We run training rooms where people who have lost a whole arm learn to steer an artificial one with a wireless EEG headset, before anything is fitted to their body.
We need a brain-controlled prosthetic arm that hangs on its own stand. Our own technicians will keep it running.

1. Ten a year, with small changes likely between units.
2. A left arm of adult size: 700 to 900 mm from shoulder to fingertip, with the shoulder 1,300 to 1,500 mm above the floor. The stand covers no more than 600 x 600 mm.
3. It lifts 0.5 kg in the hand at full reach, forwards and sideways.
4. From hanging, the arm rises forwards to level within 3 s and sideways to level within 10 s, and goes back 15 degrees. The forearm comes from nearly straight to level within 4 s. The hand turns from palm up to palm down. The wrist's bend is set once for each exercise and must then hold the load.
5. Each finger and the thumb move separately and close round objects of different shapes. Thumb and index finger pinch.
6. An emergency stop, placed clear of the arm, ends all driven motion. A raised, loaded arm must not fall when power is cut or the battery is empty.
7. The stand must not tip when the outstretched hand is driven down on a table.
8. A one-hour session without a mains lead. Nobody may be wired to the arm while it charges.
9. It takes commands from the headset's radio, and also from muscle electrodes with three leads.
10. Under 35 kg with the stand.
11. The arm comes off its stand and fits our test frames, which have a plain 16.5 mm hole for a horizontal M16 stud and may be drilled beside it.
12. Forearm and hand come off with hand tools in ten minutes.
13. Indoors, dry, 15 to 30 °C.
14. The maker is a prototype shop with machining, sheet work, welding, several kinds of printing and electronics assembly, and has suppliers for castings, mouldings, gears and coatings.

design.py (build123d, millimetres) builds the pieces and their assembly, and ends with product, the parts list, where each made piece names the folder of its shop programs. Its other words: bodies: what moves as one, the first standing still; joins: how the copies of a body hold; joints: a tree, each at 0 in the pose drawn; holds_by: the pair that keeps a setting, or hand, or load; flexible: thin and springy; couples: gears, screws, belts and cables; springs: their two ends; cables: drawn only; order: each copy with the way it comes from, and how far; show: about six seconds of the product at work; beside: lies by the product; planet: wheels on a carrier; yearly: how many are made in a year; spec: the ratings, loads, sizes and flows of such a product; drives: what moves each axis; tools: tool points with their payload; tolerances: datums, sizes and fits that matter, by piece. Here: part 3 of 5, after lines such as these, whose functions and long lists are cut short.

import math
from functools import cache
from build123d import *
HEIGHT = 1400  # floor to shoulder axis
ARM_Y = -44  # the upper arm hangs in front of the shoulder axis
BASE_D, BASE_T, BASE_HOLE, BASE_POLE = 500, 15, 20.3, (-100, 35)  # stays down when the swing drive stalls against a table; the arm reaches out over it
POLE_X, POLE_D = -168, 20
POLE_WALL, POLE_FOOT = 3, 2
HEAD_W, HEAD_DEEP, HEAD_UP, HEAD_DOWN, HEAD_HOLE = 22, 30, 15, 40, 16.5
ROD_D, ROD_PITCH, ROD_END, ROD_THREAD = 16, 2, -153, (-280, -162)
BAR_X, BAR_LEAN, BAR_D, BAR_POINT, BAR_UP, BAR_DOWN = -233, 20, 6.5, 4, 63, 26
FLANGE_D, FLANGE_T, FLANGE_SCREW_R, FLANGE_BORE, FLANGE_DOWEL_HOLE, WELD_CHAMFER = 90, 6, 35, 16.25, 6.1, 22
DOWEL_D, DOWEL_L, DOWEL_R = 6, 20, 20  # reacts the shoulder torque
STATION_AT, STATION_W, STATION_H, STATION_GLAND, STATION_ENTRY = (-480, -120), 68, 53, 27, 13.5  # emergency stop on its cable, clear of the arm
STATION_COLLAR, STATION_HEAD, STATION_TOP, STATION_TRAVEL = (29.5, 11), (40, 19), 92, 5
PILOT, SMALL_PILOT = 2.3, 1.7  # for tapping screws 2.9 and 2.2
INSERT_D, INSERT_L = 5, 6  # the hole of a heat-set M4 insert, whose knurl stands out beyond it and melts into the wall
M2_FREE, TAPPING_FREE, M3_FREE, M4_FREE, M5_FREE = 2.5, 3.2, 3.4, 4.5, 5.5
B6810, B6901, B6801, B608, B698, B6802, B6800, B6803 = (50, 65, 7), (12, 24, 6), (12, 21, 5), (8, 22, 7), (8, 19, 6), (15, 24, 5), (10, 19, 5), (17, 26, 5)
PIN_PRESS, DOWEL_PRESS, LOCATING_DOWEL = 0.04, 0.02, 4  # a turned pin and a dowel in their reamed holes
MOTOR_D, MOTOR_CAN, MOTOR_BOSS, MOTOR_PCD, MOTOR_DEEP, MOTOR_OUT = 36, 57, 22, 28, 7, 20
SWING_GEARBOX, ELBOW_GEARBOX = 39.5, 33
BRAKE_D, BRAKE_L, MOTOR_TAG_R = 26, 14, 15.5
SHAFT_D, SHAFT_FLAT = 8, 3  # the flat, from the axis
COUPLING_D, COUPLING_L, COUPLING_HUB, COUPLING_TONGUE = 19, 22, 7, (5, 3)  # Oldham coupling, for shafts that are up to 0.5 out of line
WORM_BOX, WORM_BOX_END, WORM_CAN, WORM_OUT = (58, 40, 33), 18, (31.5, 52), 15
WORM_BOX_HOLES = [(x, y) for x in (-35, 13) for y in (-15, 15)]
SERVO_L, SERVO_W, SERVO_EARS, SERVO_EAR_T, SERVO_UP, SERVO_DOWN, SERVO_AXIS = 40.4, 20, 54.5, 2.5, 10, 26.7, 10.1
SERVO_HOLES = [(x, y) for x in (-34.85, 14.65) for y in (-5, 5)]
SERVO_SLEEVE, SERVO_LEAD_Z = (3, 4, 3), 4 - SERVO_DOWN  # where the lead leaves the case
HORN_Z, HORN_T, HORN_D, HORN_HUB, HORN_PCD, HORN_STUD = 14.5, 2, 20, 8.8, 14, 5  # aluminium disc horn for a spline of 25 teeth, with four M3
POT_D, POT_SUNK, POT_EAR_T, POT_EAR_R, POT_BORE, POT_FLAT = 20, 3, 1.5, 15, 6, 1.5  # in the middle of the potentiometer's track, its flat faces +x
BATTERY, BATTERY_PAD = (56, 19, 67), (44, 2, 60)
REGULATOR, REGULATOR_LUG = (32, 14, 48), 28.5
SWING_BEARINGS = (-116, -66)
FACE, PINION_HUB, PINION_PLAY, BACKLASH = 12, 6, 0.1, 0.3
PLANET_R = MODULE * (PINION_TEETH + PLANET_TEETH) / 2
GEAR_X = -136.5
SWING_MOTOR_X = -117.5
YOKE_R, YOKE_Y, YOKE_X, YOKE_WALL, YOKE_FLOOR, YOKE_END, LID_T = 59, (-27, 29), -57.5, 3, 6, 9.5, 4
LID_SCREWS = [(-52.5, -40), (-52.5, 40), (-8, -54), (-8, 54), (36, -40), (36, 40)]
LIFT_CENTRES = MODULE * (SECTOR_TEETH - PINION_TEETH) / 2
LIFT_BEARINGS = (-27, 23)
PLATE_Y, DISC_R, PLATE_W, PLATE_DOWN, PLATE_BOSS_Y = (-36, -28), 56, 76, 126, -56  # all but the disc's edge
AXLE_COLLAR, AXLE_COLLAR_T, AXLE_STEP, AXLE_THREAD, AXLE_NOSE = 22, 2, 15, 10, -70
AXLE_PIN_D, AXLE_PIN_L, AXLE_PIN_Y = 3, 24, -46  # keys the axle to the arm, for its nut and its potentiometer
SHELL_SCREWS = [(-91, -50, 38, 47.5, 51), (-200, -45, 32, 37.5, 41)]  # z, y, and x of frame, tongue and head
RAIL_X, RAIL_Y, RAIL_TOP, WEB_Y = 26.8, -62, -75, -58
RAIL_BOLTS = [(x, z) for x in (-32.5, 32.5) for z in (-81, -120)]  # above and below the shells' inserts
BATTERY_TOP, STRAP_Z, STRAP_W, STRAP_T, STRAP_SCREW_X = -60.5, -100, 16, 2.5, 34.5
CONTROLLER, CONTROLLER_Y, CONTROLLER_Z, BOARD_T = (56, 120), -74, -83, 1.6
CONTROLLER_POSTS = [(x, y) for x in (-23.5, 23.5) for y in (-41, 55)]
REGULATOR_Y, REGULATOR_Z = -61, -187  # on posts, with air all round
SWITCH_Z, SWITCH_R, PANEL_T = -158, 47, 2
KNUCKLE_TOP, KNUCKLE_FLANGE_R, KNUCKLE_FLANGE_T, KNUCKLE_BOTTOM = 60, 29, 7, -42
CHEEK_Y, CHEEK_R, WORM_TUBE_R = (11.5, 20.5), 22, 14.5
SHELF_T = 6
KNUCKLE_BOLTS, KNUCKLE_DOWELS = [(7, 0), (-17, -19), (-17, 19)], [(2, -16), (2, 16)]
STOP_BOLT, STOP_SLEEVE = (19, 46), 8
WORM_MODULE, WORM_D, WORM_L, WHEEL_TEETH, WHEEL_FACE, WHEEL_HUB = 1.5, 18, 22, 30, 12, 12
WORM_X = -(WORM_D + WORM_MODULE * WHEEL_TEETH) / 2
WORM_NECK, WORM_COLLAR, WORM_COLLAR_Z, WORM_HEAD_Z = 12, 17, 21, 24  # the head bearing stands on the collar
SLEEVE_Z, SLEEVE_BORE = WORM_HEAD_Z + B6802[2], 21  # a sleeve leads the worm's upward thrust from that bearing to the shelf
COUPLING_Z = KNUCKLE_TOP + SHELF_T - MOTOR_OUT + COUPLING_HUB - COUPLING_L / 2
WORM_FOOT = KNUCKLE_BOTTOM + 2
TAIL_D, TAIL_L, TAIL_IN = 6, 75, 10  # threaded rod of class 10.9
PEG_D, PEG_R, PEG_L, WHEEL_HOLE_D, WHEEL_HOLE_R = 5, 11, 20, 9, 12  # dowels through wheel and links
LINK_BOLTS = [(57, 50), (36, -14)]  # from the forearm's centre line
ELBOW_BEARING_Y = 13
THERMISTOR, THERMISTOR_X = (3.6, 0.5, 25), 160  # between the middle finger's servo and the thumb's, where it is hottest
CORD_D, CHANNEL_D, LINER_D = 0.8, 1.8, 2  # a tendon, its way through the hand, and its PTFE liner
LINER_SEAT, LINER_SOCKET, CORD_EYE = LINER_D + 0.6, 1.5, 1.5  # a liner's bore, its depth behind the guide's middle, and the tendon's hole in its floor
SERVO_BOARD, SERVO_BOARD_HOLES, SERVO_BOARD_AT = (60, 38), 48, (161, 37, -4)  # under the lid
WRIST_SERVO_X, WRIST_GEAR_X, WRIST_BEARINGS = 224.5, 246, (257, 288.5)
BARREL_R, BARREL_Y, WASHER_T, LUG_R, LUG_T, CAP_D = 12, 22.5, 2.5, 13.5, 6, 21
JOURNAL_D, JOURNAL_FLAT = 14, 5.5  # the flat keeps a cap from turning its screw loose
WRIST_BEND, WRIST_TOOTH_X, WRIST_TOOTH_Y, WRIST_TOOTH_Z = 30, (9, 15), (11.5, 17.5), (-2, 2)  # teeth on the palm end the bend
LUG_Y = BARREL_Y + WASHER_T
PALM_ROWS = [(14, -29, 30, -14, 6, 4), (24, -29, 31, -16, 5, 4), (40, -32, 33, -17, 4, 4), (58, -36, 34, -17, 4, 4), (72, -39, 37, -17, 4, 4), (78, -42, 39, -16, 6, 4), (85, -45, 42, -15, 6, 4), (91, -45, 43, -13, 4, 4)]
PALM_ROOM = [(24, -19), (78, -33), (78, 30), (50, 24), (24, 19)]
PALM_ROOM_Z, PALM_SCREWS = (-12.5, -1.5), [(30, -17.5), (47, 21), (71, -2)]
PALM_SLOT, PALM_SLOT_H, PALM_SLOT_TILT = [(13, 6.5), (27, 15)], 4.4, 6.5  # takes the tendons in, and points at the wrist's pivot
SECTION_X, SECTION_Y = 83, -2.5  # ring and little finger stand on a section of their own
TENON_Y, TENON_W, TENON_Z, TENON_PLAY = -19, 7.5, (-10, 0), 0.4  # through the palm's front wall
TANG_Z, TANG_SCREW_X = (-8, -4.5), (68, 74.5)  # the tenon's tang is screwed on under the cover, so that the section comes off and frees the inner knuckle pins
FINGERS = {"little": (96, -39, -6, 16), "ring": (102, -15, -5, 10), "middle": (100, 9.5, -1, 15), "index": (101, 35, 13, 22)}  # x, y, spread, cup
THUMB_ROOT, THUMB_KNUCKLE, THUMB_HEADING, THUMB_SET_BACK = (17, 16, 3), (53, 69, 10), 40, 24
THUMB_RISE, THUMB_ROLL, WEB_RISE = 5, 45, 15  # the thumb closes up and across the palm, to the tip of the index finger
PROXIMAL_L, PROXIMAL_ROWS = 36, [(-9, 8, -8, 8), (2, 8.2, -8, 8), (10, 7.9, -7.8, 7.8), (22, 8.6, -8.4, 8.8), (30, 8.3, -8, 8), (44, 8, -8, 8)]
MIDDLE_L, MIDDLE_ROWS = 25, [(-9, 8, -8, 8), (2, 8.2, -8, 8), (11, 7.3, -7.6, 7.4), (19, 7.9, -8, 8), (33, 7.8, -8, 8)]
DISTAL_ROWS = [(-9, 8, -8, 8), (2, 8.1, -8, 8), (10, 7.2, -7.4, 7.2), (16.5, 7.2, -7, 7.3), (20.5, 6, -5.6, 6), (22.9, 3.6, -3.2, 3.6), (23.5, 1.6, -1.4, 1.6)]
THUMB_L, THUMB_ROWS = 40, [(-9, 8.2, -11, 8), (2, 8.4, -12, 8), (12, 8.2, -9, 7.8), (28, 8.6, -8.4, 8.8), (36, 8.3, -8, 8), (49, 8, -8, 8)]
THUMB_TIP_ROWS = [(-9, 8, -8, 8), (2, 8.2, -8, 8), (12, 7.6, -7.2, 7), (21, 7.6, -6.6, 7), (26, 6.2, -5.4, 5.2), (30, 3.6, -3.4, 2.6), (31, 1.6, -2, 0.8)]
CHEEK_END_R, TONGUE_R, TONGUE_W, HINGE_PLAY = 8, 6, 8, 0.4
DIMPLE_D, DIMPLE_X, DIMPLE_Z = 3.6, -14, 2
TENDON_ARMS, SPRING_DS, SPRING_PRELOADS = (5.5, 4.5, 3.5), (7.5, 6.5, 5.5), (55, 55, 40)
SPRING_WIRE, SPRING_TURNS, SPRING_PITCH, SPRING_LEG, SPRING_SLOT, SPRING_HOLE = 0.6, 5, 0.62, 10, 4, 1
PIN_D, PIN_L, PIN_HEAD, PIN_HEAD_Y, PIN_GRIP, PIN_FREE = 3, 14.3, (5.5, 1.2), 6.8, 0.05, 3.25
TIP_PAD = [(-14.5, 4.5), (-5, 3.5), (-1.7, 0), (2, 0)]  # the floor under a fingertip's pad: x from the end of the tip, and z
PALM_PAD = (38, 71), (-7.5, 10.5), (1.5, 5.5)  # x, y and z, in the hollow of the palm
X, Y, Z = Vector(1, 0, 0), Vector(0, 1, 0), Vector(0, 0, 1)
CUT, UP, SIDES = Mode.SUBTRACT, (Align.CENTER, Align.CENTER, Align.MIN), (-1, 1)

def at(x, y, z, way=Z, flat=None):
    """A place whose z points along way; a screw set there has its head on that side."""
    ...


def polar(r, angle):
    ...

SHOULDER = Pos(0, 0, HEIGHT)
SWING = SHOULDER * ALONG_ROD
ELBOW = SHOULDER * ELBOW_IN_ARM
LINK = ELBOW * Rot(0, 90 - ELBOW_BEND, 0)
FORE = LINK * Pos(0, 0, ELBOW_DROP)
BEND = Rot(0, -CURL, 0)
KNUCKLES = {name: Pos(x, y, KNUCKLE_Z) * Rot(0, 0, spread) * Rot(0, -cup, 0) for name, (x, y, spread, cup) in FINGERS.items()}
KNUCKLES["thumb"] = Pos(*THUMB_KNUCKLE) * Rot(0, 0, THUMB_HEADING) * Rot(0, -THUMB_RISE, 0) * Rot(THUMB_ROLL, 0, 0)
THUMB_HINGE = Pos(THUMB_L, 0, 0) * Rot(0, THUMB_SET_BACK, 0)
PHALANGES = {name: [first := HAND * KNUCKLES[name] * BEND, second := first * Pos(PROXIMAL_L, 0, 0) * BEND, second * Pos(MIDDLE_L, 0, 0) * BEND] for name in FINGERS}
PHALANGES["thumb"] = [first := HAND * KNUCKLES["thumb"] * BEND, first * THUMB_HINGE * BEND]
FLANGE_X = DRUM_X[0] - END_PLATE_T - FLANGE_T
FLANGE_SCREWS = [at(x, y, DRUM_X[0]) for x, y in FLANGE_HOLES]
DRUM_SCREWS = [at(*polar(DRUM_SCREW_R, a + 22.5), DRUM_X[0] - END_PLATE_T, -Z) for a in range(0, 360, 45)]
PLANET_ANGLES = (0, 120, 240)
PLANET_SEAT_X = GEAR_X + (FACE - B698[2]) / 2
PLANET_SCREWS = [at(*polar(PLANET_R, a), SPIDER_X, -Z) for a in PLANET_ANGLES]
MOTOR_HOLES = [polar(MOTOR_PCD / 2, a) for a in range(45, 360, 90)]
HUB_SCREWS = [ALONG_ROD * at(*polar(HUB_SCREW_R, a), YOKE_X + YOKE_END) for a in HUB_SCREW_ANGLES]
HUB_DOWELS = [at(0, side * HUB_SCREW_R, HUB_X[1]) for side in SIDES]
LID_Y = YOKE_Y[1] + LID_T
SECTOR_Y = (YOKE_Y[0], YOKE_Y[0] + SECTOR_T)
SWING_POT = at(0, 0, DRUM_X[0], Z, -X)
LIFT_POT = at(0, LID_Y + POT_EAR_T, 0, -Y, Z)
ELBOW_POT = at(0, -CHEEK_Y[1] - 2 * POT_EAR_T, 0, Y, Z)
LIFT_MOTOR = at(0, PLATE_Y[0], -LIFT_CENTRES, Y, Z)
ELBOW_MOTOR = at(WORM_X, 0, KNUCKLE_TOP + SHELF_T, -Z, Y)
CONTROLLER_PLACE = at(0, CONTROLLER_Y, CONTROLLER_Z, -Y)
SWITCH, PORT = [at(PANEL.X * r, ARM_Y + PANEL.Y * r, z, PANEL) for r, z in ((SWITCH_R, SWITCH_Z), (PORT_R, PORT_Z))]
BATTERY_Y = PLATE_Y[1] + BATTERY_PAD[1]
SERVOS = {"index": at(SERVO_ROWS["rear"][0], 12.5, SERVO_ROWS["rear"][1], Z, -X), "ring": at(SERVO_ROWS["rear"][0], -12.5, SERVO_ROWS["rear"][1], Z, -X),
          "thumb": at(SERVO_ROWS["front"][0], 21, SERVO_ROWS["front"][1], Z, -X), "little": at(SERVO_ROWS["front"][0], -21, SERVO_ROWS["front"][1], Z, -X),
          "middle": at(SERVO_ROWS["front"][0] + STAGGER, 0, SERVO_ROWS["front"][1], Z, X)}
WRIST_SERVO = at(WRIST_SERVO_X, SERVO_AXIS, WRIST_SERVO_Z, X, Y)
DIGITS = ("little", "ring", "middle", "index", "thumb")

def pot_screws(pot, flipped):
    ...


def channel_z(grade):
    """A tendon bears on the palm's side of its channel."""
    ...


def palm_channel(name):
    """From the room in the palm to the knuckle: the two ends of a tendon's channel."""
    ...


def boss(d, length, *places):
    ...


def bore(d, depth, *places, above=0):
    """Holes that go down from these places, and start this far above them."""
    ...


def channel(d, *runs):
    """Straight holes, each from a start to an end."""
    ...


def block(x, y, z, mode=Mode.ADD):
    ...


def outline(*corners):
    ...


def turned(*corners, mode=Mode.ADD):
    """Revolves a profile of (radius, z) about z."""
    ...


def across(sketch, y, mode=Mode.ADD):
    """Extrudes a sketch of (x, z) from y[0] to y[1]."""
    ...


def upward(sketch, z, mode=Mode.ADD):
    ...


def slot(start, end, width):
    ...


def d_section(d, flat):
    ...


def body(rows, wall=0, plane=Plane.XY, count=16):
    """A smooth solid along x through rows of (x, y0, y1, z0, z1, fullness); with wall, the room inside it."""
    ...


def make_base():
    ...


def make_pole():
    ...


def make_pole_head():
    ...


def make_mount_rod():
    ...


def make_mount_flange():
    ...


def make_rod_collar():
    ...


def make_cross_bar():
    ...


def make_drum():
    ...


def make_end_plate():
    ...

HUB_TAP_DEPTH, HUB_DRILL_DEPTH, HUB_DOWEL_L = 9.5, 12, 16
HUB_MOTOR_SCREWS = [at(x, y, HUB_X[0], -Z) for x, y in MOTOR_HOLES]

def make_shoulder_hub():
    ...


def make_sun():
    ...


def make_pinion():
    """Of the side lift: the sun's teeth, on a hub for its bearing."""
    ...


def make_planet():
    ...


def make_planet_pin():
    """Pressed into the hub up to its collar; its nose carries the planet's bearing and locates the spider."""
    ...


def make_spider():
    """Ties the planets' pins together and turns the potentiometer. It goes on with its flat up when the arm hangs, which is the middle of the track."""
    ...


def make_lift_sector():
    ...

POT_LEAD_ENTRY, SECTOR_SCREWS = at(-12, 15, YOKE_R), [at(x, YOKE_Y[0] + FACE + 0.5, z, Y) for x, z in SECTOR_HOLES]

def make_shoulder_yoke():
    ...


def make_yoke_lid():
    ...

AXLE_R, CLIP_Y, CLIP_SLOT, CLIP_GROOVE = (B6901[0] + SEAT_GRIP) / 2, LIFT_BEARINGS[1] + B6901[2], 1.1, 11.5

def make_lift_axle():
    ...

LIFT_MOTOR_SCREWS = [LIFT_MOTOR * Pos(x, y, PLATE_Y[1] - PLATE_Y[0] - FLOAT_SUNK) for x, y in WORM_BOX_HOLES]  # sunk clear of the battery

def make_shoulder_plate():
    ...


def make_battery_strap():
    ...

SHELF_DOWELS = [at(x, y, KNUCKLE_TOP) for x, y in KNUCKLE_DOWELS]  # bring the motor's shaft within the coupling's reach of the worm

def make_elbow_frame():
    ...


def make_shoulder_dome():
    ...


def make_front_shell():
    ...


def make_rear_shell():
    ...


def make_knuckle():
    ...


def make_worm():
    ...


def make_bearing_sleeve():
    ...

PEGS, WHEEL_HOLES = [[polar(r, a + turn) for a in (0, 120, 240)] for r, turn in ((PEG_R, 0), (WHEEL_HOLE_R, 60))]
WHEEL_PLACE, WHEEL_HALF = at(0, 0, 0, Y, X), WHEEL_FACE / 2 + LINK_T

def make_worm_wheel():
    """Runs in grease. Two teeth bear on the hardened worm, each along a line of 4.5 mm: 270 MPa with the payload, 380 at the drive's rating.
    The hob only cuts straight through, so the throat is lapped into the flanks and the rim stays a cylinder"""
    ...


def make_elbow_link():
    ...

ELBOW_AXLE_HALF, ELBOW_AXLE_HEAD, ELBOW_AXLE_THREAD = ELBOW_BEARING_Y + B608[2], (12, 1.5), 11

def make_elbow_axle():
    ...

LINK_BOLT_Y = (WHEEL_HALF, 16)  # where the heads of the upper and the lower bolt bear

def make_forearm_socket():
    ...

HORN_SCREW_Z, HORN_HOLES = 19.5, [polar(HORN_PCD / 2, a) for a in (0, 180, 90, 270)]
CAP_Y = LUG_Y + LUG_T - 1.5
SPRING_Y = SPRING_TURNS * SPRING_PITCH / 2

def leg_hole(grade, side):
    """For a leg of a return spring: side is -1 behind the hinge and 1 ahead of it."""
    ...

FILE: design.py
@cache
def tongue_waste(grade):
    """Leaves a tongue that is slotted for spring and tendon, with a heel that stops the next segment when it is straight."""
    clear, half, floor = CHEEK_END_R + HINGE_PLAY, TONGUE_W / 2, channel_z(grade) - CHANNEL_D / 2 - 0.2
    with BuildSketch() as side:
        Circle(clear)
        Polygon((-clear, 16), (-clear, 0), (-4, 0), (-4, -16), (16, -16), (16, 16), align=None)
    with BuildSketch() as tongue:
        Circle(TONGUE_R)
        Polygon((-10, TONGUE_R), (-10, -16), (-0.3, -16), (-0.3, TONGUE_R), align=None)
    with BuildSketch() as room:
        Circle(SPRING_DS[grade] / 2 + SPRING_WIRE + 0.3)
        Polygon((-clear, 10), (-clear, floor), (-0.3, floor), (-0.3, -8), (10, -8), (10, 10), align=None)
    with BuildPart() as waste:
        across(side.sketch, (-11, 11))
        across(tongue.sketch, (-half, half), CUT)
        across(room.sketch, (-SPRING_SLOT / 2, SPRING_SLOT / 2))
        boss(PIN_FREE, TONGUE_W, at(0, -half, 0, Y))
        boss(SPRING_HOLE, SPRING_LEG + 0.5, leg_hole(grade, -1) * Rot(180, 0, 0))
    return waste.part


def cut_fork(grade):
    slot, half = TONGUE_R + HINGE_PLAY, TONGUE_W / 2 + 0.3
    with BuildSketch() as ends:
        Polygon((0, -16), (0, 16), (-12, 16), (-12, -16), align=None)
        Circle(CHEEK_END_R - 0.2, mode=CUT)
    with BuildSketch() as gap:
        Circle(slot)
        Polygon((0, -16), (0, 0), (slot, 0), (slot, 16), (-12, 16), (-12, -16), align=None)
    across(ends.sketch, (-12, 12), CUT)
    across(gap.sketch, (-half, half), CUT)
    bore(PIN_D, 24, at(0, 12, 0, Y))
    bore(SPRING_HOLE, SPRING_LEG + 0.5, leg_hole(grade, 1))
    bore(PIN_HEAD[0] + 0.2, 0, *[at(0, side * PIN_HEAD_Y, 0, Y * side) for side in SIDES], above=4)


def segment(rows):
    return body([(x, -w, w, z0, z1, 3.2 if x < 5 else 2.6) for x, w, z0, z1 in rows], count=14)


def phalanx(rows, hinge, grade):
    with BuildPart() as part:
        add(segment(rows))
        cut_fork(grade)
        add(hinge * tongue_waste(grade + 1), mode=CUT)
        channel(CHANNEL_D, ((2, 0, channel_z(grade)), (hinge * Pos(-CHEEK_END_R + 1, 0, channel_z(grade + 1))).position))
    return part.part


def knot_place(rows):
    return rows[-1][0] - 7, 0, 1.5


def fingertip(rows, grade):
    with BuildPart() as part:
        add(segment(rows))
        cut_fork(grade)
        channel(CHANNEL_D, ((2, 0, channel_z(grade)), knot_place(rows)))
        bore(3.6, 14, at(knot_place(rows)[0], 0, 10))  # takes the tendon's stopper knot
        across(pad_room(rows), (-12, 12), CUT)
    return part.part


def pad_room(rows):
    """Seen from the side: all of a tip that is soft."""
    floor = [(rows[-1][0] + x, z) for x, z in TIP_PAD]
    return outline(*floor, (floor[-1][0], 12), (floor[0][0], 12))


def tip_pad(rows):
    """Flush with the tip, and open over the tendon's knot."""
    with BuildPart() as pad:
        add(segment(rows))
        across(pad_room(rows), (-12, 12), Mode.INTERSECT)
        bore(3.6, 14, at(knot_place(rows)[0], 0, 10))
    return pad.part


def make_proximal_phalanx():
    return phalanx(PROXIMAL_ROWS, Pos(PROXIMAL_L, 0, 0), 0)


def make_middle_phalanx():
    return phalanx(MIDDLE_ROWS, Pos(MIDDLE_L, 0, 0), 1)


def make_fingertip():
    return fingertip(DISTAL_ROWS, 2)


def make_thumb_phalanx():
    return phalanx(THUMB_ROWS, THUMB_HINGE, 0)


def make_thumb_tip():
    return fingertip(THUMB_TIP_ROWS, 1)


def make_finger_pad():
    return tip_pad(DISTAL_ROWS)


def make_thumb_pad():
    return tip_pad(THUMB_TIP_ROWS)


def make_palm_pad():
    with BuildPart() as pad:
        block(*PALM_PAD)
        chamfer(pad.faces().sort_by(Axis.Z)[-1].edges(), 1)
    return pad.part


def return_spring(grade):
    """Opens a hinge, and winds tighter as it closes."""
    d = SPRING_DS[grade]
    with BuildPart() as spring:
        boss(d + SPRING_WIRE + 0.02, 2 * SPRING_Y + SPRING_WIRE + 0.02, at(0, -SPRING_Y - SPRING_WIRE / 2 - 0.01, 0, Y))
        bore(d - SPRING_WIRE - 0.02, SPRING_SLOT, at(0, SPRING_SLOT / 2, 0, Y))
        boss(SPRING_WIRE, SPRING_LEG, leg_hole(grade, -1) * Rot(180, 0, 0), BEND * leg_hole(grade, 1) * Rot(180, 0, 0))
    return spring.part


def make_proximal_spring():
    return return_spring(0)


def make_middle_spring():
    return return_spring(1)


def make_tip_spring():
    return return_spring(2)


PIN_PROFILE = [(PIN_D / 2 - 0.3, -PIN_L), ((PIN_D + PIN_GRIP) / 2, 0.8 - PIN_L), ((PIN_D + PIN_GRIP) / 2, 0), (PIN_HEAD[0] / 2, 0), (PIN_HEAD[0] / 2, PIN_HEAD[1])]


def make_hinge_pin():
    with BuildPart() as pin:
        turned((0, -PIN_L), *PIN_PROFILE, (0, PIN_HEAD[1]))
    return pin.part


def cover_outline(grow):
    with BuildSketch() as sketch:
        add(outline(*PALM_ROOM))
        offset(amount=grow)
    return sketch.sketch


def liner_end(name):
    """The step in a tendon's channel, on which its liner stops."""
    start, knuckle = palm_channel(name)
    return knuckle - (knuckle - start).normalized() * 4


@cache
def whole_palm():
    root, knuckle = Vector(THUMB_ROOT), Vector(THUMB_KNUCKLE)
    reach = (knuckle - root).length
    ball = [(0, 2), (1.5, 5), (6, 8), (18, 10.5), (32, 10.5), (reach - 10, 8.8), (reach + 8, 8.4)]
    stub = body([(-20, -6, 6, -2, 6, 2.6), (-11, -7.8, 7.8, -7, 7.8, 2.8), (7, -8, 8, -8, 8, 2.8)], count=6)
    with BuildPart() as lugs:
        with BuildSketch() as lug:
            Circle(LUG_R)
            Polygon((4, -12.8), (24, -11), (24, -1), (11, 7), align=None)
        for side in SIDES:
            across(lug.sketch, sorted((side * LUG_Y, side * (LUG_Y + LUG_T))))
            bore(JOURNAL_D + 0.3, LUG_T, at(0, side * (LUG_Y + LUG_T), 0, Y * side))
            bore(CAP_D + 0.5, 0, at(0, side * CAP_Y, 0, Y * side), above=3)
            block(WRIST_TOOTH_X, [side * y for y in WRIST_TOOTH_Y], WRIST_TOOTH_Z)
        extrude(Pos(30, 26, -2) * Rot(WEB_RISE, 0, 0) * outline((0, 0), (27, 2), (23, 14), (20, 29), (11, 30)), 5, both=True)  # web of the thumb
    with BuildPart() as hollows:
        across(outline((32, 8), (37, 1.5), (72, 1.5), (76, 8)), (-8, 11))  # hollow of the palm, and its creases
        across(outline((13, 2.5), (18, 8), (13, 8)), (-12, 12))
        block((59.6, 60.4), (-28, -8), (3, 8))
        block((59.6, 60.4), (-8, 11), (1, 8))
        block((20, 72), (-24.4, -23.6), (2.8, 8))
        upward(outline(*PALM_ROOM), PALM_ROOM_Z)  # room for the tendons
        bore(6, PALM_ROOM_Z[1] - PALM_ROOM_Z[0], *[at(x, y, PALM_ROOM_Z[1]) for x, y in PALM_SCREWS])
        upward(cover_outline(2), (-20, PALM_ROOM_Z[0]))
        boss(SMALL_PILOT, 7, *[at(x, y, PALM_ROOM_Z[0]) for x, y in PALM_SCREWS])
        extrude(Rot(0, PALM_SLOT_TILT, 0) * outline(*PALM_SLOT, *[(x, -y) for x, y in reversed(PALM_SLOT)]), PALM_SLOT_H / 2, both=True)
    with BuildPart() as palm:
        add(body(PALM_ROWS, count=14))
        add(body([(x, -r, r, -r, r, 2.3) for x, r in ball], plane=Plane(root, x_dir=knuckle - root, z_dir=(knuckle - root).cross(Z).cross(knuckle - root)), count=12))
        add(body([(47, 17, 27, -2, 4.5, 2.4), (52, 12, 31, -2, 7.5, 2.6), (60, 12, 31, -2, 6.5, 2.6), (68, 16, 29, -2, 3, 2.4)], count=8))
        add([lugs.part, *[KNUCKLES[name] * stub for name in FINGERS]])
        add([hollows.part, *[hinge * tongue_waste(0) for hinge in KNUCKLES.values()]], mode=CUT)
        channel(LINER_SEAT, *[(palm_channel(name)[0], liner_end(name)) for name in DIGITS])
        channel(CHANNEL_D, *[palm_channel(name) for name in DIGITS])
        bore(DIMPLE_D, 0, *[at(*tuple((KNUCKLES[name] * Pos(DIMPLE_X, 0, 0)).position)[:2], DIMPLE_Z) for name in FINGERS], above=8)
    return palm.part


TENON = ((PALM_ROOM[1][0], SECTION_X), (TENON_Y - TENON_W / 2, TENON_Y + TENON_W / 2), TENON_Z)
SECTION_SCREWS = [at(x, TENON_Y, TANG_Z[0], -Z) for x in TANG_SCREW_X]


def tang():
    return slot((TANG_SCREW_X[0], TENON_Y), (SECTION_X - TENON_W / 2, TENON_Y), TENON_W)


def make_palm():
    with BuildPart() as palm:
        add(whole_palm())
        upward(tang(), (TANG_Z[1], PALM_ROOM_Z[1]))
        block((SECTION_X, 120), (-60, SECTION_Y), (-30, 30), CUT)
        block(*[(low - TENON_PLAY, high + TENON_PLAY) for low, high in TENON], CUT)
        bore(PILOT, 10.2, *SECTION_SCREWS)
    return palm.part


def make_palm_section():
    with BuildPart() as section:
        add(whole_palm())
        block((SECTION_X, 120), (-60, SECTION_Y), (-30, 30), Mode.INTERSECT)
        block(*TENON)
        upward(tang(), TANG_Z)
        bore(TAPPING_FREE, TANG_Z[1] - TANG_Z[0], *SECTION_SCREWS)
    return section.part


PALM_COVER_SCREWS = [at(x, y, PALM_ROOM_Z[0] - 1.6, -Z) for x, y in PALM_SCREWS]


def make_palm_cover():
    with BuildPart() as cover:
        add(body(PALM_ROWS, count=14))
        upward(cover_outline(1.8), (-20, PALM_ROOM_Z[0]), Mode.INTERSECT)
        bore(M2_FREE, 2, *PALM_COVER_SCREWS)
        bore(4.8, 0, *PALM_COVER_SCREWS, above=5)
    return cover.part


# Boards
def circuit_board(size, holes, d):
    with BuildPart() as board:
        with BuildSketch():
            Rectangle(*size)
            with Locations(*holes):
                Circle(d / 2, mode=CUT)
        extrude(amount=BOARD_T)
    return board.part


def make_controller_board():
    return circuit_board(CONTROLLER, CONTROLLER_POSTS, TAPPING_FREE)


def make_servo_board():
    return circuit_board(SERVO_BOARD, [(x, 0) for x in (-SERVO_BOARD_HOLES / 2, SERVO_BOARD_HOLES / 2)], M2_FREE)


# Bought parts
@cache
def cap_screw(d, length):
    head = {3: 5.5, 4: 7}[d]
    with BuildPart() as screw:
        turned((0, -length), (d / 2 - 0.3, -length), (d / 2, 0.3 - length), (d / 2, 0), (head / 2, 0), (head / 2, d - 0.3), (head / 2 - 0.3, d), (0, d))
        hex_socket(d, d)
    return screw.part

@cache
def button_screw(d, length):
    head, high = {3: (5.7, 1.65), 4: (7.6, 2.2)}[d]
    with BuildPart() as screw:
        turned((0, -length), (d / 2, -length), (d / 2, 0), (head / 2, 0), (head / 2, 0.2 * high), (0.4 * head, 0.7 * high), (0.24 * head, high), (0, high))
        hex_socket(d - 0.7, high)
    return screw.part


@cache
def flanged_screw(d, length):
    flange, thick, head, high = {3: (6.9, 0.7, 5.2, 1.65), 4: (9.4, 0.8, 7.2, 2.2)}[d]
    with BuildPart() as screw:
        turned((0, -length), (d / 2, -length), (d / 2, 0), (flange / 2, 0), (flange / 2, thick), (head / 2, thick), (0.42 * head, 0.75 * high), (0.27 * head, high), (0, high))
        hex_socket(d - 0.7, high)
    return screw.part


@cache
def sunk_screw(d, length):
    with BuildPart() as screw:
        turned((0, -length), (d / 2, -length), (d / 2, -0.62 * d), (1.12 * d, 0), (0, 0))
        hex_socket(d - 0.7, 0)
    return screw.part


def hex_socket(d, top):
    with BuildSketch() as socket:
        RegularPolygon(0.4 * d, 6, major_radius=False)
    upward(socket.sketch, (top - 0.55 * d, top), CUT)


@cache
def tapping_screw(d, length):
    head, high = 1.9 * d, 0.83 * d
    with BuildPart() as screw:
        turned((0, -length), (0.1 * d, -length), (d / 2, 0.8 * d - length), (d / 2, 0), (head / 2, 0), (head / 2, 0.55 * high), (0.33 * head, high), (0, high))
        for angle in (0, 90):
            with Locations(Pos(0, 0, high) * Rot(0, 0, angle)):
                Box(d, 0.22 * d, high, mode=CUT)
    return screw.part


@cache
def hex_nut(d, flats, high, collar=0):
    with BuildPart() as nut:
        with BuildSketch():
            RegularPolygon(flats / 2, 6, major_radius=False)
        extrude(amount=high)
        turned((0, 0), (flats / 2, 0), (0.6 * flats, 0.06 * flats), (0.6 * flats, high - 0.06 * flats), (flats / 2, high), (0, high), mode=Mode.INTERSECT)
        if collar:
            with Locations((0, 0, high)):
                Cone(0.47 * flats, 0.4 * flats, collar, align=UP)
        Hole(d / 2)
    return nut.part


@cache
def sleeve(inside, outside, length, start=0):
    with BuildPart() as ring:
        boss(outside, length, at(0, 0, start))
        if inside:
            bore(inside, length, at(0, 0, start + length))
    return ring.part


@cache
def dowel(d, length):
    with BuildPart() as pin:
        Cylinder(d / 2, length, align=UP)
        chamfer(pin.edges().filter_by(GeomType.CIRCLE), 0.3)
    return pin.part


def make_spring_pin():
    with BuildPart() as pin:
        Cylinder(AXLE_PIN_D / 2, AXLE_PIN_L)
        chamfer(pin.edges().filter_by(GeomType.CIRCLE), 0.3)
        Hole(AXLE_PIN_D / 2 - 0.6)
        block((0, AXLE_PIN_D), (-0.18, 0.18), (-AXLE_PIN_L, AXLE_PIN_L), CUT)
    return pin.part


@cache
def inner_ring(size):
    inside, outside, width = size[0] / 2, 0.34 * size[0] + 0.16 * size[1], size[2]
    with BuildPart() as ring:
        turned((inside + 0.3, 0), (outside, 0), (outside, width), (inside + 0.3, width), (inside, width - 0.3), (inside, 0.3))
    return ring.part


def outer_ring(size):
    return sleeve(0.68 * size[0] + 0.32 * size[1] + 0.6, size[1], size[2])


def circlip(groove, wide, lug, hole, gap):
    inner, apart = groove / 2, gap / 2 + hole
    with BuildPart() as ring:
        with BuildSketch() as flat:
            with Locations((0, 0.2 * wide)):
                Circle(inner + 0.8 * wide)
            with Locations((-apart, -0.6 * inner), (apart, -0.6 * inner)):
                Rectangle(2 * hole, inner + lug, align=(Align.CENTER, Align.MAX))
            Circle(inner + lug, mode=Mode.INTERSECT)
            Circle(inner, mode=CUT)
            Rectangle(gap, inner + 2 * lug, align=(Align.CENTER, Align.MAX), mode=CUT)
            fillet(flat.vertices(), 0.15 * wide)
            down = math.sqrt((inner + lug - hole) ** 2 - apart**2)
            with Locations((-apart, -down), (apart, -down)):
                Circle(hole / 2, mode=CUT)
        extrude(amount=1)
    return ring.part


@cache
def planetary_motor(gearbox, brake):
    end = -gearbox - MOTOR_CAN
    with BuildPart() as motor:
        turned((0, end - 2), (5.7, end - 2), (5.7, end), (MOTOR_D / 2 - 1, end), (MOTOR_D / 2 - 0.1, end + 1), (MOTOR_D / 2 - 0.1, -gearbox - 0.5), (MOTOR_D / 2 - 0.6, -gearbox), (MOTOR_D / 2, 0.5 - gearbox),
               (MOTOR_D / 2, -0.4), (MOTOR_D / 2 - 0.4, 0), (MOTOR_BOSS / 2, 0), (MOTOR_BOSS / 2, 2.5), (0, 2.5))
        bore(3, MOTOR_DEEP, *[at(x, y, 0) for x, y in MOTOR_HOLES])
        bore(SHAFT_D + 0.2, MOTOR_DEEP + 2.6, at(0, 0, 2.5))
        if brake:
            boss(BRAKE_D, BRAKE_L, at(0, 0, end, -Z))
        for x in (-MOTOR_TAG_R, MOTOR_TAG_R):  # solder tags; under the battery they are bent flat
            block((x - 1.4, x + 1.4), (-0.25, 0.25), (end - (5 if brake else 1.2), end))
            if not brake:
                block((x - 1.4, x + 1.4), (-0.25, 4), (end - 1.2, end - 0.7))
    return motor.part


@cache
def motor_shaft(inside, out, flat):
    with BuildPart() as shaft:
        turned((0, -inside), (SHAFT_D / 2, -inside), (SHAFT_D / 2, out - 0.4), (SHAFT_D / 2 - 0.4, out), (0, out))
        block((SHAFT_FLAT, SHAFT_D), (-SHAFT_D, SHAFT_D), (out - flat, out), CUT)
    return shaft.part


def make_coupling_hub():
    """From the middle of the coupling."""
    (wide, high), face = COUPLING_TONGUE, COUPLING_L / 2 - COUPLING_HUB
    with BuildPart() as hub:
        boss(COUPLING_D, COUPLING_HUB + high, at(0, 0, face - high))
        for side in SIDES:
            block((-COUPLING_D, COUPLING_D), (side * wide / 2, side * COUPLING_D), (0, face), CUT)
        Hole(SHAFT_D / 2 + 0.01)
        bore(4, COUPLING_D / 2, at(COUPLING_D / 2, 0, face + COUPLING_HUB / 2, X))
    return hub.part


def make_coupling_disc():
    (wide, high), face = COUPLING_TONGUE, COUPLING_L / 2 - COUPLING_HUB
    with BuildPart() as disc:
        Cylinder(COUPLING_D / 2, 2 * face - 0.1)
        with Locations(at(0, 0, face, Z, X), at(0, 0, -face, -Z, Y)):
            Box(COUPLING_D, wide + 0.02, 2 * high + 0.2, mode=CUT)
    return disc.part


def make_lift_motor():
    (length, width, high), (can, can_l) = WORM_BOX, WORM_CAN
    back = WORM_BOX_END - length
    with BuildPart() as motor:
        block((back, WORM_BOX_END), (-width / 2, width / 2), (-high, 0))
        fillet(motor.edges().filter_by(Axis.Z), 3)
        boss(can, can_l, at(back, 0, -high / 2, -X))
        boss(12, can_l + 2.4, at(back, 0, -high / 2, -X))
        boss(13, 1, at(0, 0, 0))
        for y in (-10.4, 10.4):
            block((back - can_l - 8, back - can_l), (y - 0.25, y + 0.25), (-high / 2 - 1.4, -high / 2 + 1.4))  # terminals
        bore(SHAFT_D + 0.1, high + 1, at(0, 0, 1))
        bore(4, 6, *[at(x, y, 0) for x, y in WORM_BOX_HOLES])
    return motor.part


def make_servo_case():
    middle = SERVO_AXIS - SERVO_L / 2
    with BuildPart() as case:
        block((SERVO_AXIS - SERVO_L, SERVO_AXIS), (-SERVO_W / 2, SERVO_W / 2), (-SERVO_DOWN, SERVO_UP))
        fillet(case.edges().filter_by(Axis.Z), 1)
        with BuildSketch():
            with Locations((middle, 0)):
                RectangleRounded(SERVO_EARS, SERVO_W, 1.6)
            with Locations(*SERVO_HOLES):
                Circle(1.6, mode=CUT)  # brass eyelets
        extrude(amount=SERVO_EAR_T)
        boss(13, 1.6, at(0, 0, SERVO_UP))
        boss(10, 1.6, at(-8, 0, SERVO_UP))
        bore(6.1, 2.1, at(0, 0, SERVO_UP + 1.6))
        with Locations((SERVO_AXIS + SERVO_SLEEVE[0] / 2, 0, SERVO_LEAD_Z)):
            Box(*SERVO_SLEEVE)
    return case.part


def make_servo_output():
    with BuildPart() as output:
        boss(5.9, 3, at(0, 0, SERVO_UP - 0.4))
        boss(HORN_HUB, HORN_Z - SERVO_UP - 2.1, at(0, 0, SERVO_UP + 2.1))
        boss(HORN_D, HORN_T, at(0, 0, HORN_Z))
        bore(3, 6, *[at(x, y, HORN_Z + HORN_T) for x, y in [(0, 0), *HORN_HOLES]])
    return output.part


def make_pot_body():
    with BuildPart() as pot:
        boss(POT_D, POT_SUNK, at(0, 0, -POT_SUNK))
        with BuildSketch():
            Circle(POT_D / 2)
            SlotCenterToCenter(2 * POT_EAR_R, 6, rotation=90)
            with Locations((0, -POT_EAR_R), (0, POT_EAR_R)):
                Circle(M2_FREE / 2, mode=CUT)
        extrude(amount=POT_EAR_T)
        Hole(4.6)
        bore(12.2, 1.2, at(0, 0, -0.4))
    return pot.part


def make_pot_rotor():
    with BuildPart() as rotor:
        boss(9, POT_SUNK + POT_EAR_T, at(0, 0, -POT_SUNK))
        boss(12, 1, at(0, 0, -1.5))  # carries the wiper
        upward(d_section(POT_BORE, POT_FLAT), (-POT_SUNK, POT_EAR_T), CUT)
    return rotor.part


def make_battery():
    with BuildPart() as pack:
        with BuildSketch():
            RectangleRounded(BATTERY[0], BATTERY[1], 8)
        extrude(amount=-BATTERY[2])
    return pack.part


def make_thermistor():
    with BuildPart() as film:
        Box(*THERMISTOR, align=UP)
    return film.part


def make_battery_pad():
    with BuildPart() as pad:
        Box(*BATTERY_PAD)
    return pad.part


PORT_RING = 5  # pins on the circle
PORT_MID = 0  # pins in the middle, 0 or 1
PORT_PC = 5.4  # pins' circle
PORT_PIND = 0.9  # pin diameter
PORT_THREAD = 12  # thread, pitch 1 mm
PORT_FLAT = 5.5  # flat on the thread, from the axis: it keeps the socket from turning
PORT_FRONT = 9.5  # from the panel's back to the front end
PORT_FLANGE = 15  # flange diameter
PORT_FT = 2  # flange thickness
PORT_REAR = 12  # diameter behind the flange
PORT_BACK = 6.5  # from the panel's back to the insert's end
PORT_CUP = 3.5  # length of the solder cups
PORT_L = 19.5  # length overall
PORT_INSIDE = 9.6  # bore for the plug
PORT_NUT = 14  # nut across flats
PORT_NUTT = 2  # nut thickness


def make_port_shell():
    with BuildPart() as shell:
        with BuildSketch(Plane.XY.offset(-PORT_BACK)):
            Circle(PORT_REAR / 2)
        extrude(amount=PORT_BACK)
        with BuildSketch(Plane.XY.offset(-PORT_FT)):
            Circle(PORT_FLANGE / 2)
        extrude(amount=PORT_FT)
        with BuildSketch():
            Circle(PORT_THREAD / 2)
        extrude(amount=PORT_FRONT)
        chamfer(shell.faces().sort_by(Axis.Z)[-1].edges(), 0.4)
        block((PORT_FLAT, PORT_THREAD), (-PORT_THREAD, PORT_THREAD), (0, PORT_FRONT), CUT)
        Cylinder(PORT_INSIDE / 2, 3 * PORT_L, mode=Mode.SUBTRACT)
        with Locations((0, PORT_INSIDE / 2, 0)):  # the slot for the plug's key
            Box(2.2, 1.2, PORT_FRONT + 1, align=(Align.CENTER, Align.CENTER, Align.MIN), mode=Mode.SUBTRACT)
    return shell.part


def make_port_insert():
    with BuildPart() as insert:
        with Locations((0, 0, -PORT_BACK)):
            Cylinder(PORT_INSIDE / 2 - 0.03, PORT_BACK + 1, align=(Align.CENTER, Align.CENTER, Align.MIN))
        with PolarLocations(PORT_PC / 2, PORT_RING, start_angle=90 + 180 / PORT_RING):
            Cylinder(PORT_PIND / 2 + 0.03, 3 * PORT_L, mode=Mode.SUBTRACT)
        if PORT_MID:
            Cylinder(PORT_PIND / 2 + 0.03, 3 * PORT_L, mode=Mode.SUBTRACT)
    return insert.part


def make_port_pins():
    with BuildPart() as pins:
        with BuildSketch(Plane.XY.offset(-PORT_BACK - PORT_CUP)) as ends:
            with PolarLocations(PORT_PC / 2, PORT_RING, start_angle=90 + 180 / PORT_RING):
                Circle(PORT_PIND / 2)
            if PORT_MID:
                Circle(PORT_PIND / 2)
        extrude(amount=PORT_L - 2)
        chamfer(pins.faces().group_by(Axis.Z)[-1].edges(), 0.2 * PORT_PIND)
        with BuildSketch(Plane.XY.offset(-PORT_BACK - PORT_CUP)):  # hollow ends for the solder
            with PolarLocations(PORT_PC / 2, PORT_RING, start_angle=90 + 180 / PORT_RING):
                Circle(0.32 * PORT_PIND)
            if PORT_MID:
                Circle(0.32 * PORT_PIND)
        extrude(amount=PORT_CUP - 0.5, mode=Mode.SUBTRACT)
    return pins.part


def make_port_nut():
    with BuildPart() as nut:
        with BuildSketch(Plane.XY.offset(2)):
            RegularPolygon(PORT_NUT / 2, 6, major_radius=False)
            Circle(PORT_THREAD / 2 + 0.04, mode=Mode.SUBTRACT)
        extrude(amount=PORT_NUTT)
    return nut.part


def make_stop_station():
    collar, high = STATION_COLLAR
    with BuildPart() as station:
        with BuildSketch():
            RectangleRounded(STATION_W, STATION_W, 5)
        extrude(amount=STATION_H)
        fillet(station.edges().group_by(Axis.Z)[-1], 2)
        bore(6, 1.5, *[at(*polar(39, a), STATION_H) for a in range(45, 360, 90)])
        boss(collar, high, at(0, 0, STATION_H))
        bore(18.3, STATION_TRAVEL + 0.8, at(0, 0, STATION_H + high))
        boss(24, STATION_GLAND, at(STATION_W / 2, 0, STATION_ENTRY, X))
    return station.part


def make_stop_button():
    (d, high), stem = STATION_HEAD, STATION_H + STATION_COLLAR[1] - 0.8
    with BuildPart() as button:
        boss(d, high, at(0, 0, STATION_TOP - high))
        fillet(button.edges().group_by(Axis.Z)[-1], high / 2)
        boss(18, STATION_TOP - high - stem, at(0, 0, stem))
    return button.part


def make_regulator():
    w, high, length = REGULATOR
    with BuildPart() as regulator:
        block((-w / 2, w / 2), (-length / 2, length / 2), (0, high))
        with Locations((0, 0, high)):
            with GridLocations(4, 1, 7, 1):
                Box(2, length, 5, mode=CUT)
        with BuildSketch():
            SlotCenterToCenter(2 * REGULATOR_LUG, 8, rotation=90)
            with Locations((0, -REGULATOR_LUG), (0, REGULATOR_LUG)):
                Circle(1.6, mode=CUT)
        extrude(amount=2)
    return regulator.part


SWITCH_HOLE = 15  # hole in the panel
SWITCH_BEZEL = 18  # bezel's diameter
SWITCH_LIP = 1.8  # bezel's height above the panel
SWITCH_PANEL_MIN = 0.8  # thinnest panel
SWITCH_PANEL_MAX = 2.5  # thickest panel
SWITCH_DEPTH = 12  # body behind the panel's front, without terminals
SWITCH_BALL = 12.2  # rocker's diameter
SWITCH_TIP = 10  # rocker's tilt to either side
SWITCH_TABS = [(0, -3.5), (0, 3.5)]  # terminals' places
SWITCH_TAB = 4.8  # terminals' width
SWITCH_TAB_T = 0.8  # terminals' thickness
SWITCH_TAB_L = 7  # terminals' length


def make_switch_body():
    r, down = SWITCH_HOLE / 2 - 0.15, (Align.CENTER, Align.CENTER, Align.MAX)
    with BuildPart() as body:
        Cylinder(SWITCH_BEZEL / 2, SWITCH_LIP, align=(Align.CENTER, Align.CENTER, Align.MIN))
        fillet(body.edges().group_by(Axis.Z)[-1], SWITCH_LIP / 2)
        Cylinder(r, SWITCH_DEPTH, align=down)
        with BuildSketch(Plane.XZ):
            for s in (-1, 1):
                with BuildLine():
                    Polyline((s * (r - 1), -SWITCH_PANEL_MIN), (s * (r + 0.15), -SWITCH_PANEL_MIN), (s * (r + 0.9), -SWITCH_PANEL_MAX - 0.4), (s * (r - 0.2), -SWITCH_DEPTH + 1), (s * (r - 1), -SWITCH_DEPTH + 1), close=True)
                make_face()
        extrude(amount=2.5, both=True)  # sprung wings: their slope grips the hole's back edge at any panel thickness
        Sphere(SWITCH_BALL / 2 + 0.2, mode=Mode.SUBTRACT)  # the seat that the rocker tips in
        with Locations(*[(x, y, 0.5 - SWITCH_DEPTH) for x, y in SWITCH_TABS]):
            Box(SWITCH_TAB, SWITCH_TAB_T, SWITCH_TAB_L + 0.5, align=down)
        with Locations(*[Location((x, y, 3 - SWITCH_DEPTH - SWITCH_TAB_L), (90, 0, 0)) for x, y in SWITCH_TABS]):
            Cylinder(SWITCH_TAB / 6, 2, mode=Mode.SUBTRACT)
    return body.part


def make_switch_rocker():
    r, up = SWITCH_BALL / 2, SWITCH_LIP - 0.2
    with BuildPart() as rocker:
        with Locations(Location((0, 0, 0), (SWITCH_TIP, 0, 0))):
            Sphere(r)  # a ball cut to a rocker, so that it tips in its seat without a gap
            with Locations((0, 0, -r / 2)):
                Box(2 * r, 2 * r, r, align=(Align.CENTER, Align.CENTER, Align.MAX), mode=Mode.SUBTRACT)
            for side, align in ((1, Align.MIN), (-1, Align.MAX)):
                with Locations(Location((0, 0, up), (side * SWITCH_TIP, 0, 0))):
                    Box(3 * r, 3 * r, 2 * r, align=(Align.CENTER, align, Align.MIN), mode=Mode.SUBTRACT)
            with Locations(Location((0, 0, up), (SWITCH_TIP, 0, 0))):
                with Locations((0, r / 2, 0)):
                    Box(r / 12, r / 3, 0.4, mode=Mode.SUBTRACT)  # I
            with Locations(Location((0, 0, up), (-SWITCH_TIP, 0, 0))):
                with Locations((0, -r / 2, 0)):
                    Torus(r / 6, r / 24, mode=Mode.SUBTRACT)  # O
    return rocker.part


def placed(piece, frame, places):
    return [frame * place * piece for place in places]


FLIP, TO_Y = Rot(180, 0, 0), at(0, 0, 0, Y, Z)
LIFT_PINION = SHOULDER * LIFT_MOTOR * Pos(0, 0, YOKE_Y[0] - PLATE_Y[0])
SWING_MOTOR = SWING * at(0, 0, SWING_MOTOR_X, -Z)
WORM = ELBOW * Pos(WORM_X, 0, 0)
COUPLING = WORM * at(0, 0, COUPLING_Z, -Z)
COUPLING_HUBS = [COUPLING, COUPLING * at(0, 0, 0, -Z, Y)]  # on the worm, on the motor
SET_SCREW_Z = (COUPLING_L - COUPLING_HUB) / 2
PORT_PLACE = SHOULDER * PORT * Pos(0, 0, -PANEL_T)
WRIST = FORE * at(0, 0, 0, X, Y)
SWING_SEATS = [at(0, 0, x) for x in SWING_BEARINGS]
LIFT_SEATS = [at(0, y, 0, Y) for y in LIFT_BEARINGS]
PINION_SEAT = at(0, PLATE_Y[1], -LIFT_CENTRES, -Y)
ELBOW_SEATS = [at(0, side * ELBOW_BEARING_Y, 0, Y * side) for side in (-1, 1)]
WRIST_SEATS = [at(0, 0, x) for x in WRIST_BEARINGS]
POTS = [SWING * SWING_POT, SHOULDER * LIFT_POT, ELBOW * ELBOW_POT]
ALL_SERVOS = [*[SERVOS[name] for name in DIGITS], WRIST_SERVO]
LINKS = [(name, k) for name in DIGITS for k in range(len(PHALANGES[name]))]
PINS = [PHALANGES[name][k] * at(0, side * PIN_HEAD_Y, 0, Y * side) for name, k in LINKS for side in [-1 if k == 0 and name in ("little", "middle") else 1]]
SPRING_NAMES, SPRING_PLACES = ("Proximal spring", "Middle spring", "Tip spring"), [[PHALANGES[name][k] * BEND.inverse() for name, k in LINKS if k == grade] for grade in range(3)]
PLANET_SEATS = [at(*polar(PLANET_R, a), PLANET_SEAT_X) for a in PLANET_ANGLES]
STATION = Pos(*STATION_AT)
ROD_PLACE = SWING * Rot(0, 0, 180 - BAR_LEAN)

if __name__ == "__main__":
    tapping, long_tapping, small_tapping = tapping_screw(2.9, 9.5), tapping_screw(2.9, 13), tapping_screw(2.2, 6.5)
    insert, locknut = sleeve(4, INSERT_D, INSERT_L, -INSERT_L), hex_nut(4, 7, 3.2, 1.8)
    assembly = Compound(children=[
        Pos(POLE_X - BASE_POLE[0], -BASE_POLE[1], 0) * make_base(),  # Base-1
        Pos(POLE_X, 0, POLE_FOOT) * make_pole(),  # Pole-1
        Pos(POLE_X, 0, HEIGHT) * make_pole_head(),  # Pole head-1
        SWING * at(DOWEL_R, 0, FLANGE_X + FLANGE_T - 1 - DOWEL_L) * sleeve(0, DOWEL_D, DOWEL_L),  # Mount dowel-1
        ROD_PLACE * make_mount_rod(),  # Mount rod-1
        SWING * at(0, 0, FLANGE_X) * make_mount_flange(),  # Mount flange-1
        SWING * at(0, 0, POLE_X - HEAD_W / 2, -Z) * hex_nut(ROD_D, 24, 14.8),  # Mount nut-1
        ROD_PLACE * at(0, 0, BAR_X) * make_rod_collar(),  # Rod collar-1
        ROD_PLACE * at(0, 0, BAR_X, X) * make_cross_bar(),  # Cross bar-1
        STATION * make_stop_station(),  # Emergency stop box-1
        STATION * make_stop_button(),  # Emergency stop button-1
        SWING * make_drum(),  # Drum-1
        SWING * make_end_plate(),  # End plate-1
        *placed(sunk_screw(5, 12), SWING, FLANGE_SCREWS),  # Flange screw
        *placed(tapping_screw(2.9, 16), SWING, DRUM_SCREWS),  # Drum screw
        *placed(outer_ring(B6810), SWING, SWING_SEATS),  # Swing bearing outer ring
        *placed(inner_ring(B6810), SWING, SWING_SEATS),  # Swing bearing inner ring
        SWING * make_shoulder_hub(),  # Shoulder hub-1
        *placed(dowel(LOCATING_DOWEL, HUB_DOWEL_L), SWING, [place * Pos(0, 0, -HUB_DOWEL_L / 2) for place in HUB_DOWELS]),  # Hub dowel
        SWING_MOTOR * planetary_motor(SWING_GEARBOX, brake=True),  # Swing motor-1
        SWING_MOTOR * motor_shaft(MOTOR_DEEP, MOTOR_OUT, 15),  # Swing motor shaft-1
        *placed(sunk_screw(3, 12), SWING, HUB_MOTOR_SCREWS),  # Swing motor screw
        SWING * at(0, 0, GEAR_X + FACE, -Z) * make_sun(),  # Sun-1
        *placed(make_planet(), SWING, [at(*polar(PLANET_R, a), GEAR_X) for a in PLANET_ANGLES]),  # Planet
        *placed(make_planet_pin(), SWING, [at(*polar(PLANET_R, a), 0) for a in PLANET_ANGLES]),  # Planet pin
        *placed(outer_ring(B698), SWING, PLANET_SEATS),  # Planet bearing outer ring
        *placed(inner_ring(B698), SWING, PLANET_SEATS),  # Planet bearing inner ring
        SWING * make_spider(),  # Spider-1
        *placed(sunk_screw(4, 10), SWING, PLANET_SCREWS),  # Planet screw
        *placed(make_pot_body(), Pos(), POTS),  # Potentiometer
        *placed(make_pot_rotor(), Pos(), POTS),  # Potentiometer rotor
        *placed(small_tapping, Pos(), [*pot_screws(POTS[0], False), *pot_screws(POTS[1], True), *pot_screws(POTS[2], True)]),  # Potentiometer screw
        SHOULDER * make_shoulder_yoke(),  # Shoulder yoke-1
        *placed(flanged_screw(3, 16), SHOULDER, HUB_SCREWS),  # Hub screw
        SHOULDER * at(0, SECTOR_Y[1], 0, -Y) * make_lift_sector(),  # Lift sector-1
        *placed(flanged_screw(3, 12), SHOULDER, SECTOR_SCREWS),  # Sector screw
        SHOULDER * make_yoke_lid(),  # Yoke lid-1
        *placed(long_tapping, SHOULDER, [at(x, LID_Y, z, Y) for x, z in LID_SCREWS]),  # Lid screw
        *placed(outer_ring(B6901), SHOULDER, LIFT_SEATS),  # Lift bearing outer ring
        *placed(inner_ring(B6901), SHOULDER, LIFT_SEATS),  # Lift bearing inner ring
        SHOULDER * TO_Y * make_lift_axle(),  # Lift axle-1
        SHOULDER * at(0, CLIP_Y, 0, Y) * circlip(CLIP_GROOVE, 1.8, 3.3, 1.7, 3.3),  # Lift circlip-1
        SHOULDER * make_shoulder_plate(),  # Shoulder plate-1
        SHOULDER * at(0, AXLE_PIN_Y, 0) * make_spring_pin(),  # Lift pin-1
        SHOULDER * at(0, PLATE_BOSS_Y, 0, -Y) * sleeve(10.5, 20, 2),  # Lift washer-1
        SHOULDER * at(0, PLATE_BOSS_Y - 2, 0, -Y) * hex_nut(AXLE_THREAD, 16, 8.4, 3),  # Lift nut-1
        SHOULDER * LIFT_MOTOR * make_lift_motor(),  # Lift motor-1
        SHOULDER * LIFT_MOTOR * motor_shaft(WORM_BOX[2], WORM_OUT, 12),  # Lift motor shaft-1
        *placed(flanged_screw(4, 10), SHOULDER, LIFT_MOTOR_SCREWS),  # Lift motor screw
        LIFT_PINION * make_pinion(),  # Pinion-1
        SHOULDER * PINION_SEAT * outer_ring(B6801),  # Pinion bearing outer ring-1
        SHOULDER * PINION_SEAT * inner_ring(B6801),  # Pinion bearing inner ring-1
        SHOULDER * at(0, BATTERY_Y - BATTERY_PAD[1] / 2, BATTERY_TOP - BATTERY[2] / 2) * make_battery_pad(),  # Battery pad-1
        SHOULDER * at(0, BATTERY_Y + BATTERY[1] / 2, BATTERY_TOP) * make_battery(),  # Battery-1
        SHOULDER * make_battery_strap(),  # Battery strap-1
        *placed(tapping, SHOULDER, [at(side * STRAP_SCREW_X, PLATE_Y[1] + 3, STRAP_Z, Y) for side in SIDES]),  # Strap screw
        SHOULDER * CONTROLLER_PLACE * make_controller_board(),  # Controller board-1
        *placed(tapping, SHOULDER * CONTROLLER_PLACE, [Pos(x, y, BOARD_T) for x, y in CONTROLLER_POSTS]),  # Controller screw
        SHOULDER * make_elbow_frame(),  # Elbow frame-1
        *placed(cap_screw(4, 40), SHOULDER, [at(x, PLATE_Y[1], z, Y) for x, z in RAIL_BOLTS]),  # Rail bolt
        *placed(locknut, SHOULDER, [at(x, RAIL_Y, z, -Y) for x, z in RAIL_BOLTS]),  # Rail nut
        SHOULDER * at(0, REGULATOR_Y, REGULATOR_Z, -Y) * make_regulator(),  # Regulator-1
        *placed(tapping, SHOULDER, [at(0, REGULATOR_Y - 2, REGULATOR_Z + side * REGULATOR_LUG, -Y) for side in SIDES]),  # Regulator screw
        *placed(insert, SHOULDER, [at(side * face, y, z, X * side) for z, y, face, _, _ in SHELL_SCREWS for side in SIDES]),  # Frame insert
        SHOULDER * Pos(0, ARM_Y, 0) * make_shoulder_dome(),  # Shoulder dome-1
        SHOULDER * make_front_shell(),  # Front shell-1
        SHOULDER * make_rear_shell(),  # Rear shell-1
        *placed(cap_screw(4, 20), SHOULDER, [at(side * head, y, z, X * side) for z, y, _, _, head in SHELL_SCREWS[:1] for side in SIDES]),  # Upper shell screw
        *placed(sunk_screw(4, 16), SHOULDER, [at(side * head, y, z, X * side) for z, y, _, _, head in SHELL_SCREWS[1:] for side in SIDES]),  # Lower shell screw
        SHOULDER * SWITCH * make_switch_body(),  # Stop switch-1
        SHOULDER * SWITCH * make_switch_rocker(),  # Stop switch rocker-1
        PORT_PLACE * make_port_shell(),  # Port-1
        PORT_PLACE * make_port_insert(),  # Port insert-1
        PORT_PLACE * make_port_pins(),  # Port pins-1
        PORT_PLACE * make_port_nut(),  # Port nut-1
        ELBOW * ELBOW_MOTOR * planetary_motor(ELBOW_GEARBOX, brake=False),  # Elbow motor-1
        ELBOW * ELBOW_MOTOR * Rot(0, 0, 180) * motor_shaft(MOTOR_DEEP, MOTOR_OUT, 15),  # Elbow motor shaft-1
        *placed(sunk_screw(3, 12), ELBOW * ELBOW_MOTOR, [Pos(x, y, SHELF_T) for x, y in MOTOR_HOLES]),  # Elbow motor screw
        ELBOW * make_knuckle(),  # Knuckle-1
        *placed(dowel(LOCATING_DOWEL, 12), ELBOW, [place * Pos(0, 0, -KNUCKLE_FLANGE_T) for place in SHELF_DOWELS]),  # Shelf dowel
        *placed(insert, ELBOW, [at(x, y, KNUCKLE_TOP) for x, y in KNUCKLE_BOLTS]),  # Knuckle insert
        *placed(cap_screw(4, 12), ELBOW, [at(x, y, KNUCKLE_TOP + SHELF_T) for x, y in KNUCKLE_BOLTS]),  # Knuckle screw
        WORM * make_worm(),  # Worm-1
        *placed(make_coupling_hub(), Pos(), COUPLING_HUBS),  # Coupling hub
        COUPLING * make_coupling_disc(),  # Coupling disc-1
        *placed(sleeve(0, 4, 6, -6), Pos(), [hub * at(SHAFT_FLAT + 6, 0, SET_SCREW_Z, X) for hub in COUPLING_HUBS]),  # Set screw
        WORM * at(0, 0, WORM_HEAD_Z) * outer_ring(B6802),  # Worm head bearing outer ring-1
        WORM * at(0, 0, WORM_HEAD_Z) * inner_ring(B6802),  # Worm head bearing inner ring-1
        WORM * at(0, 0, SLEEVE_Z) * make_bearing_sleeve(),  # Bearing sleeve-1
        WORM * at(0, 0, WORM_FOOT) * outer_ring(B6800),  # Worm foot bearing outer ring-1
        WORM * at(0, 0, WORM_FOOT) * inner_ring(B6800),  # Worm foot bearing inner ring-1
        WORM * at(0, 0, WORM_FOOT + TAIL_IN) * sleeve(0, TAIL_D, TAIL_L, -TAIL_L),  # Tail rod-1
        WORM * at(0, 0, WORM_FOOT, -Z) * sleeve(6.4, 12, 1.6),  # Tail washer-1
        *placed(hex_nut(TAIL_D, 10, 5.2), WORM, [at(0, 0, WORM_FOOT - 1.6 - 5.2 * k, -Z) for k in range(2)]),  # Tail nut
        LINK * WHEEL_PLACE * make_worm_wheel(),  # Worm wheel-1
        *placed(dowel(PEG_D, PEG_L), LINK * WHEEL_PLACE, [at(x, y, -PEG_L / 2) for x, y in PEGS]),  # Wheel dowel
        *placed(make_elbow_link(), LINK, [Pos(0, -WHEEL_HALF, 0), Pos(0, WHEEL_FACE / 2, 0)]),  # Elbow link
        *placed(sleeve(8.2, WHEEL_HUB, ELBOW_BEARING_Y - WHEEL_HALF), ELBOW, [place * FLIP for place in ELBOW_SEATS]),  # Elbow spacer
        *placed(outer_ring(B608), ELBOW, ELBOW_SEATS),  # Elbow bearing outer ring
        *placed(inner_ring(B608), ELBOW, ELBOW_SEATS),  # Elbow bearing inner ring
        ELBOW * TO_Y * make_elbow_axle(),  # Elbow axle-1
        ELBOW * at(0, ELBOW_AXLE_HALF, 0, Y) * hex_nut(B608[0], 13, 6.8, 2.4),  # Elbow nut-1
        ELBOW * at(STOP_BOLT[0], CHEEK_Y[1], STOP_BOLT[1], Y) * button_screw(4, 45),  # Stop bolt-1
        ELBOW * at(STOP_BOLT[0], -CHEEK_Y[0], STOP_BOLT[1], Y) * sleeve(4.3, STOP_SLEEVE, 2 * CHEEK_Y[0]),  # Stop sleeve-1
        ELBOW * at(STOP_BOLT[0], -CHEEK_Y[1], STOP_BOLT[1], -Y) * hex_nut(4, 7, 3.2),  # Stop nut-1
        FORE * make_forearm_socket(),  # Forearm socket-1

        FORE * at(LINK_BOLTS[0][0], LINK_BOLT_Y[0], LINK_BOLTS[0][1], Y) * cap_screw(4, 30),  # Upper link bolt-1
        FORE * at(LINK_BOLTS[1][0], LINK_BOLT_Y[1], LINK_BOLTS[1][1], Y) * cap_screw(4, 40),  # Lower link bolt-1
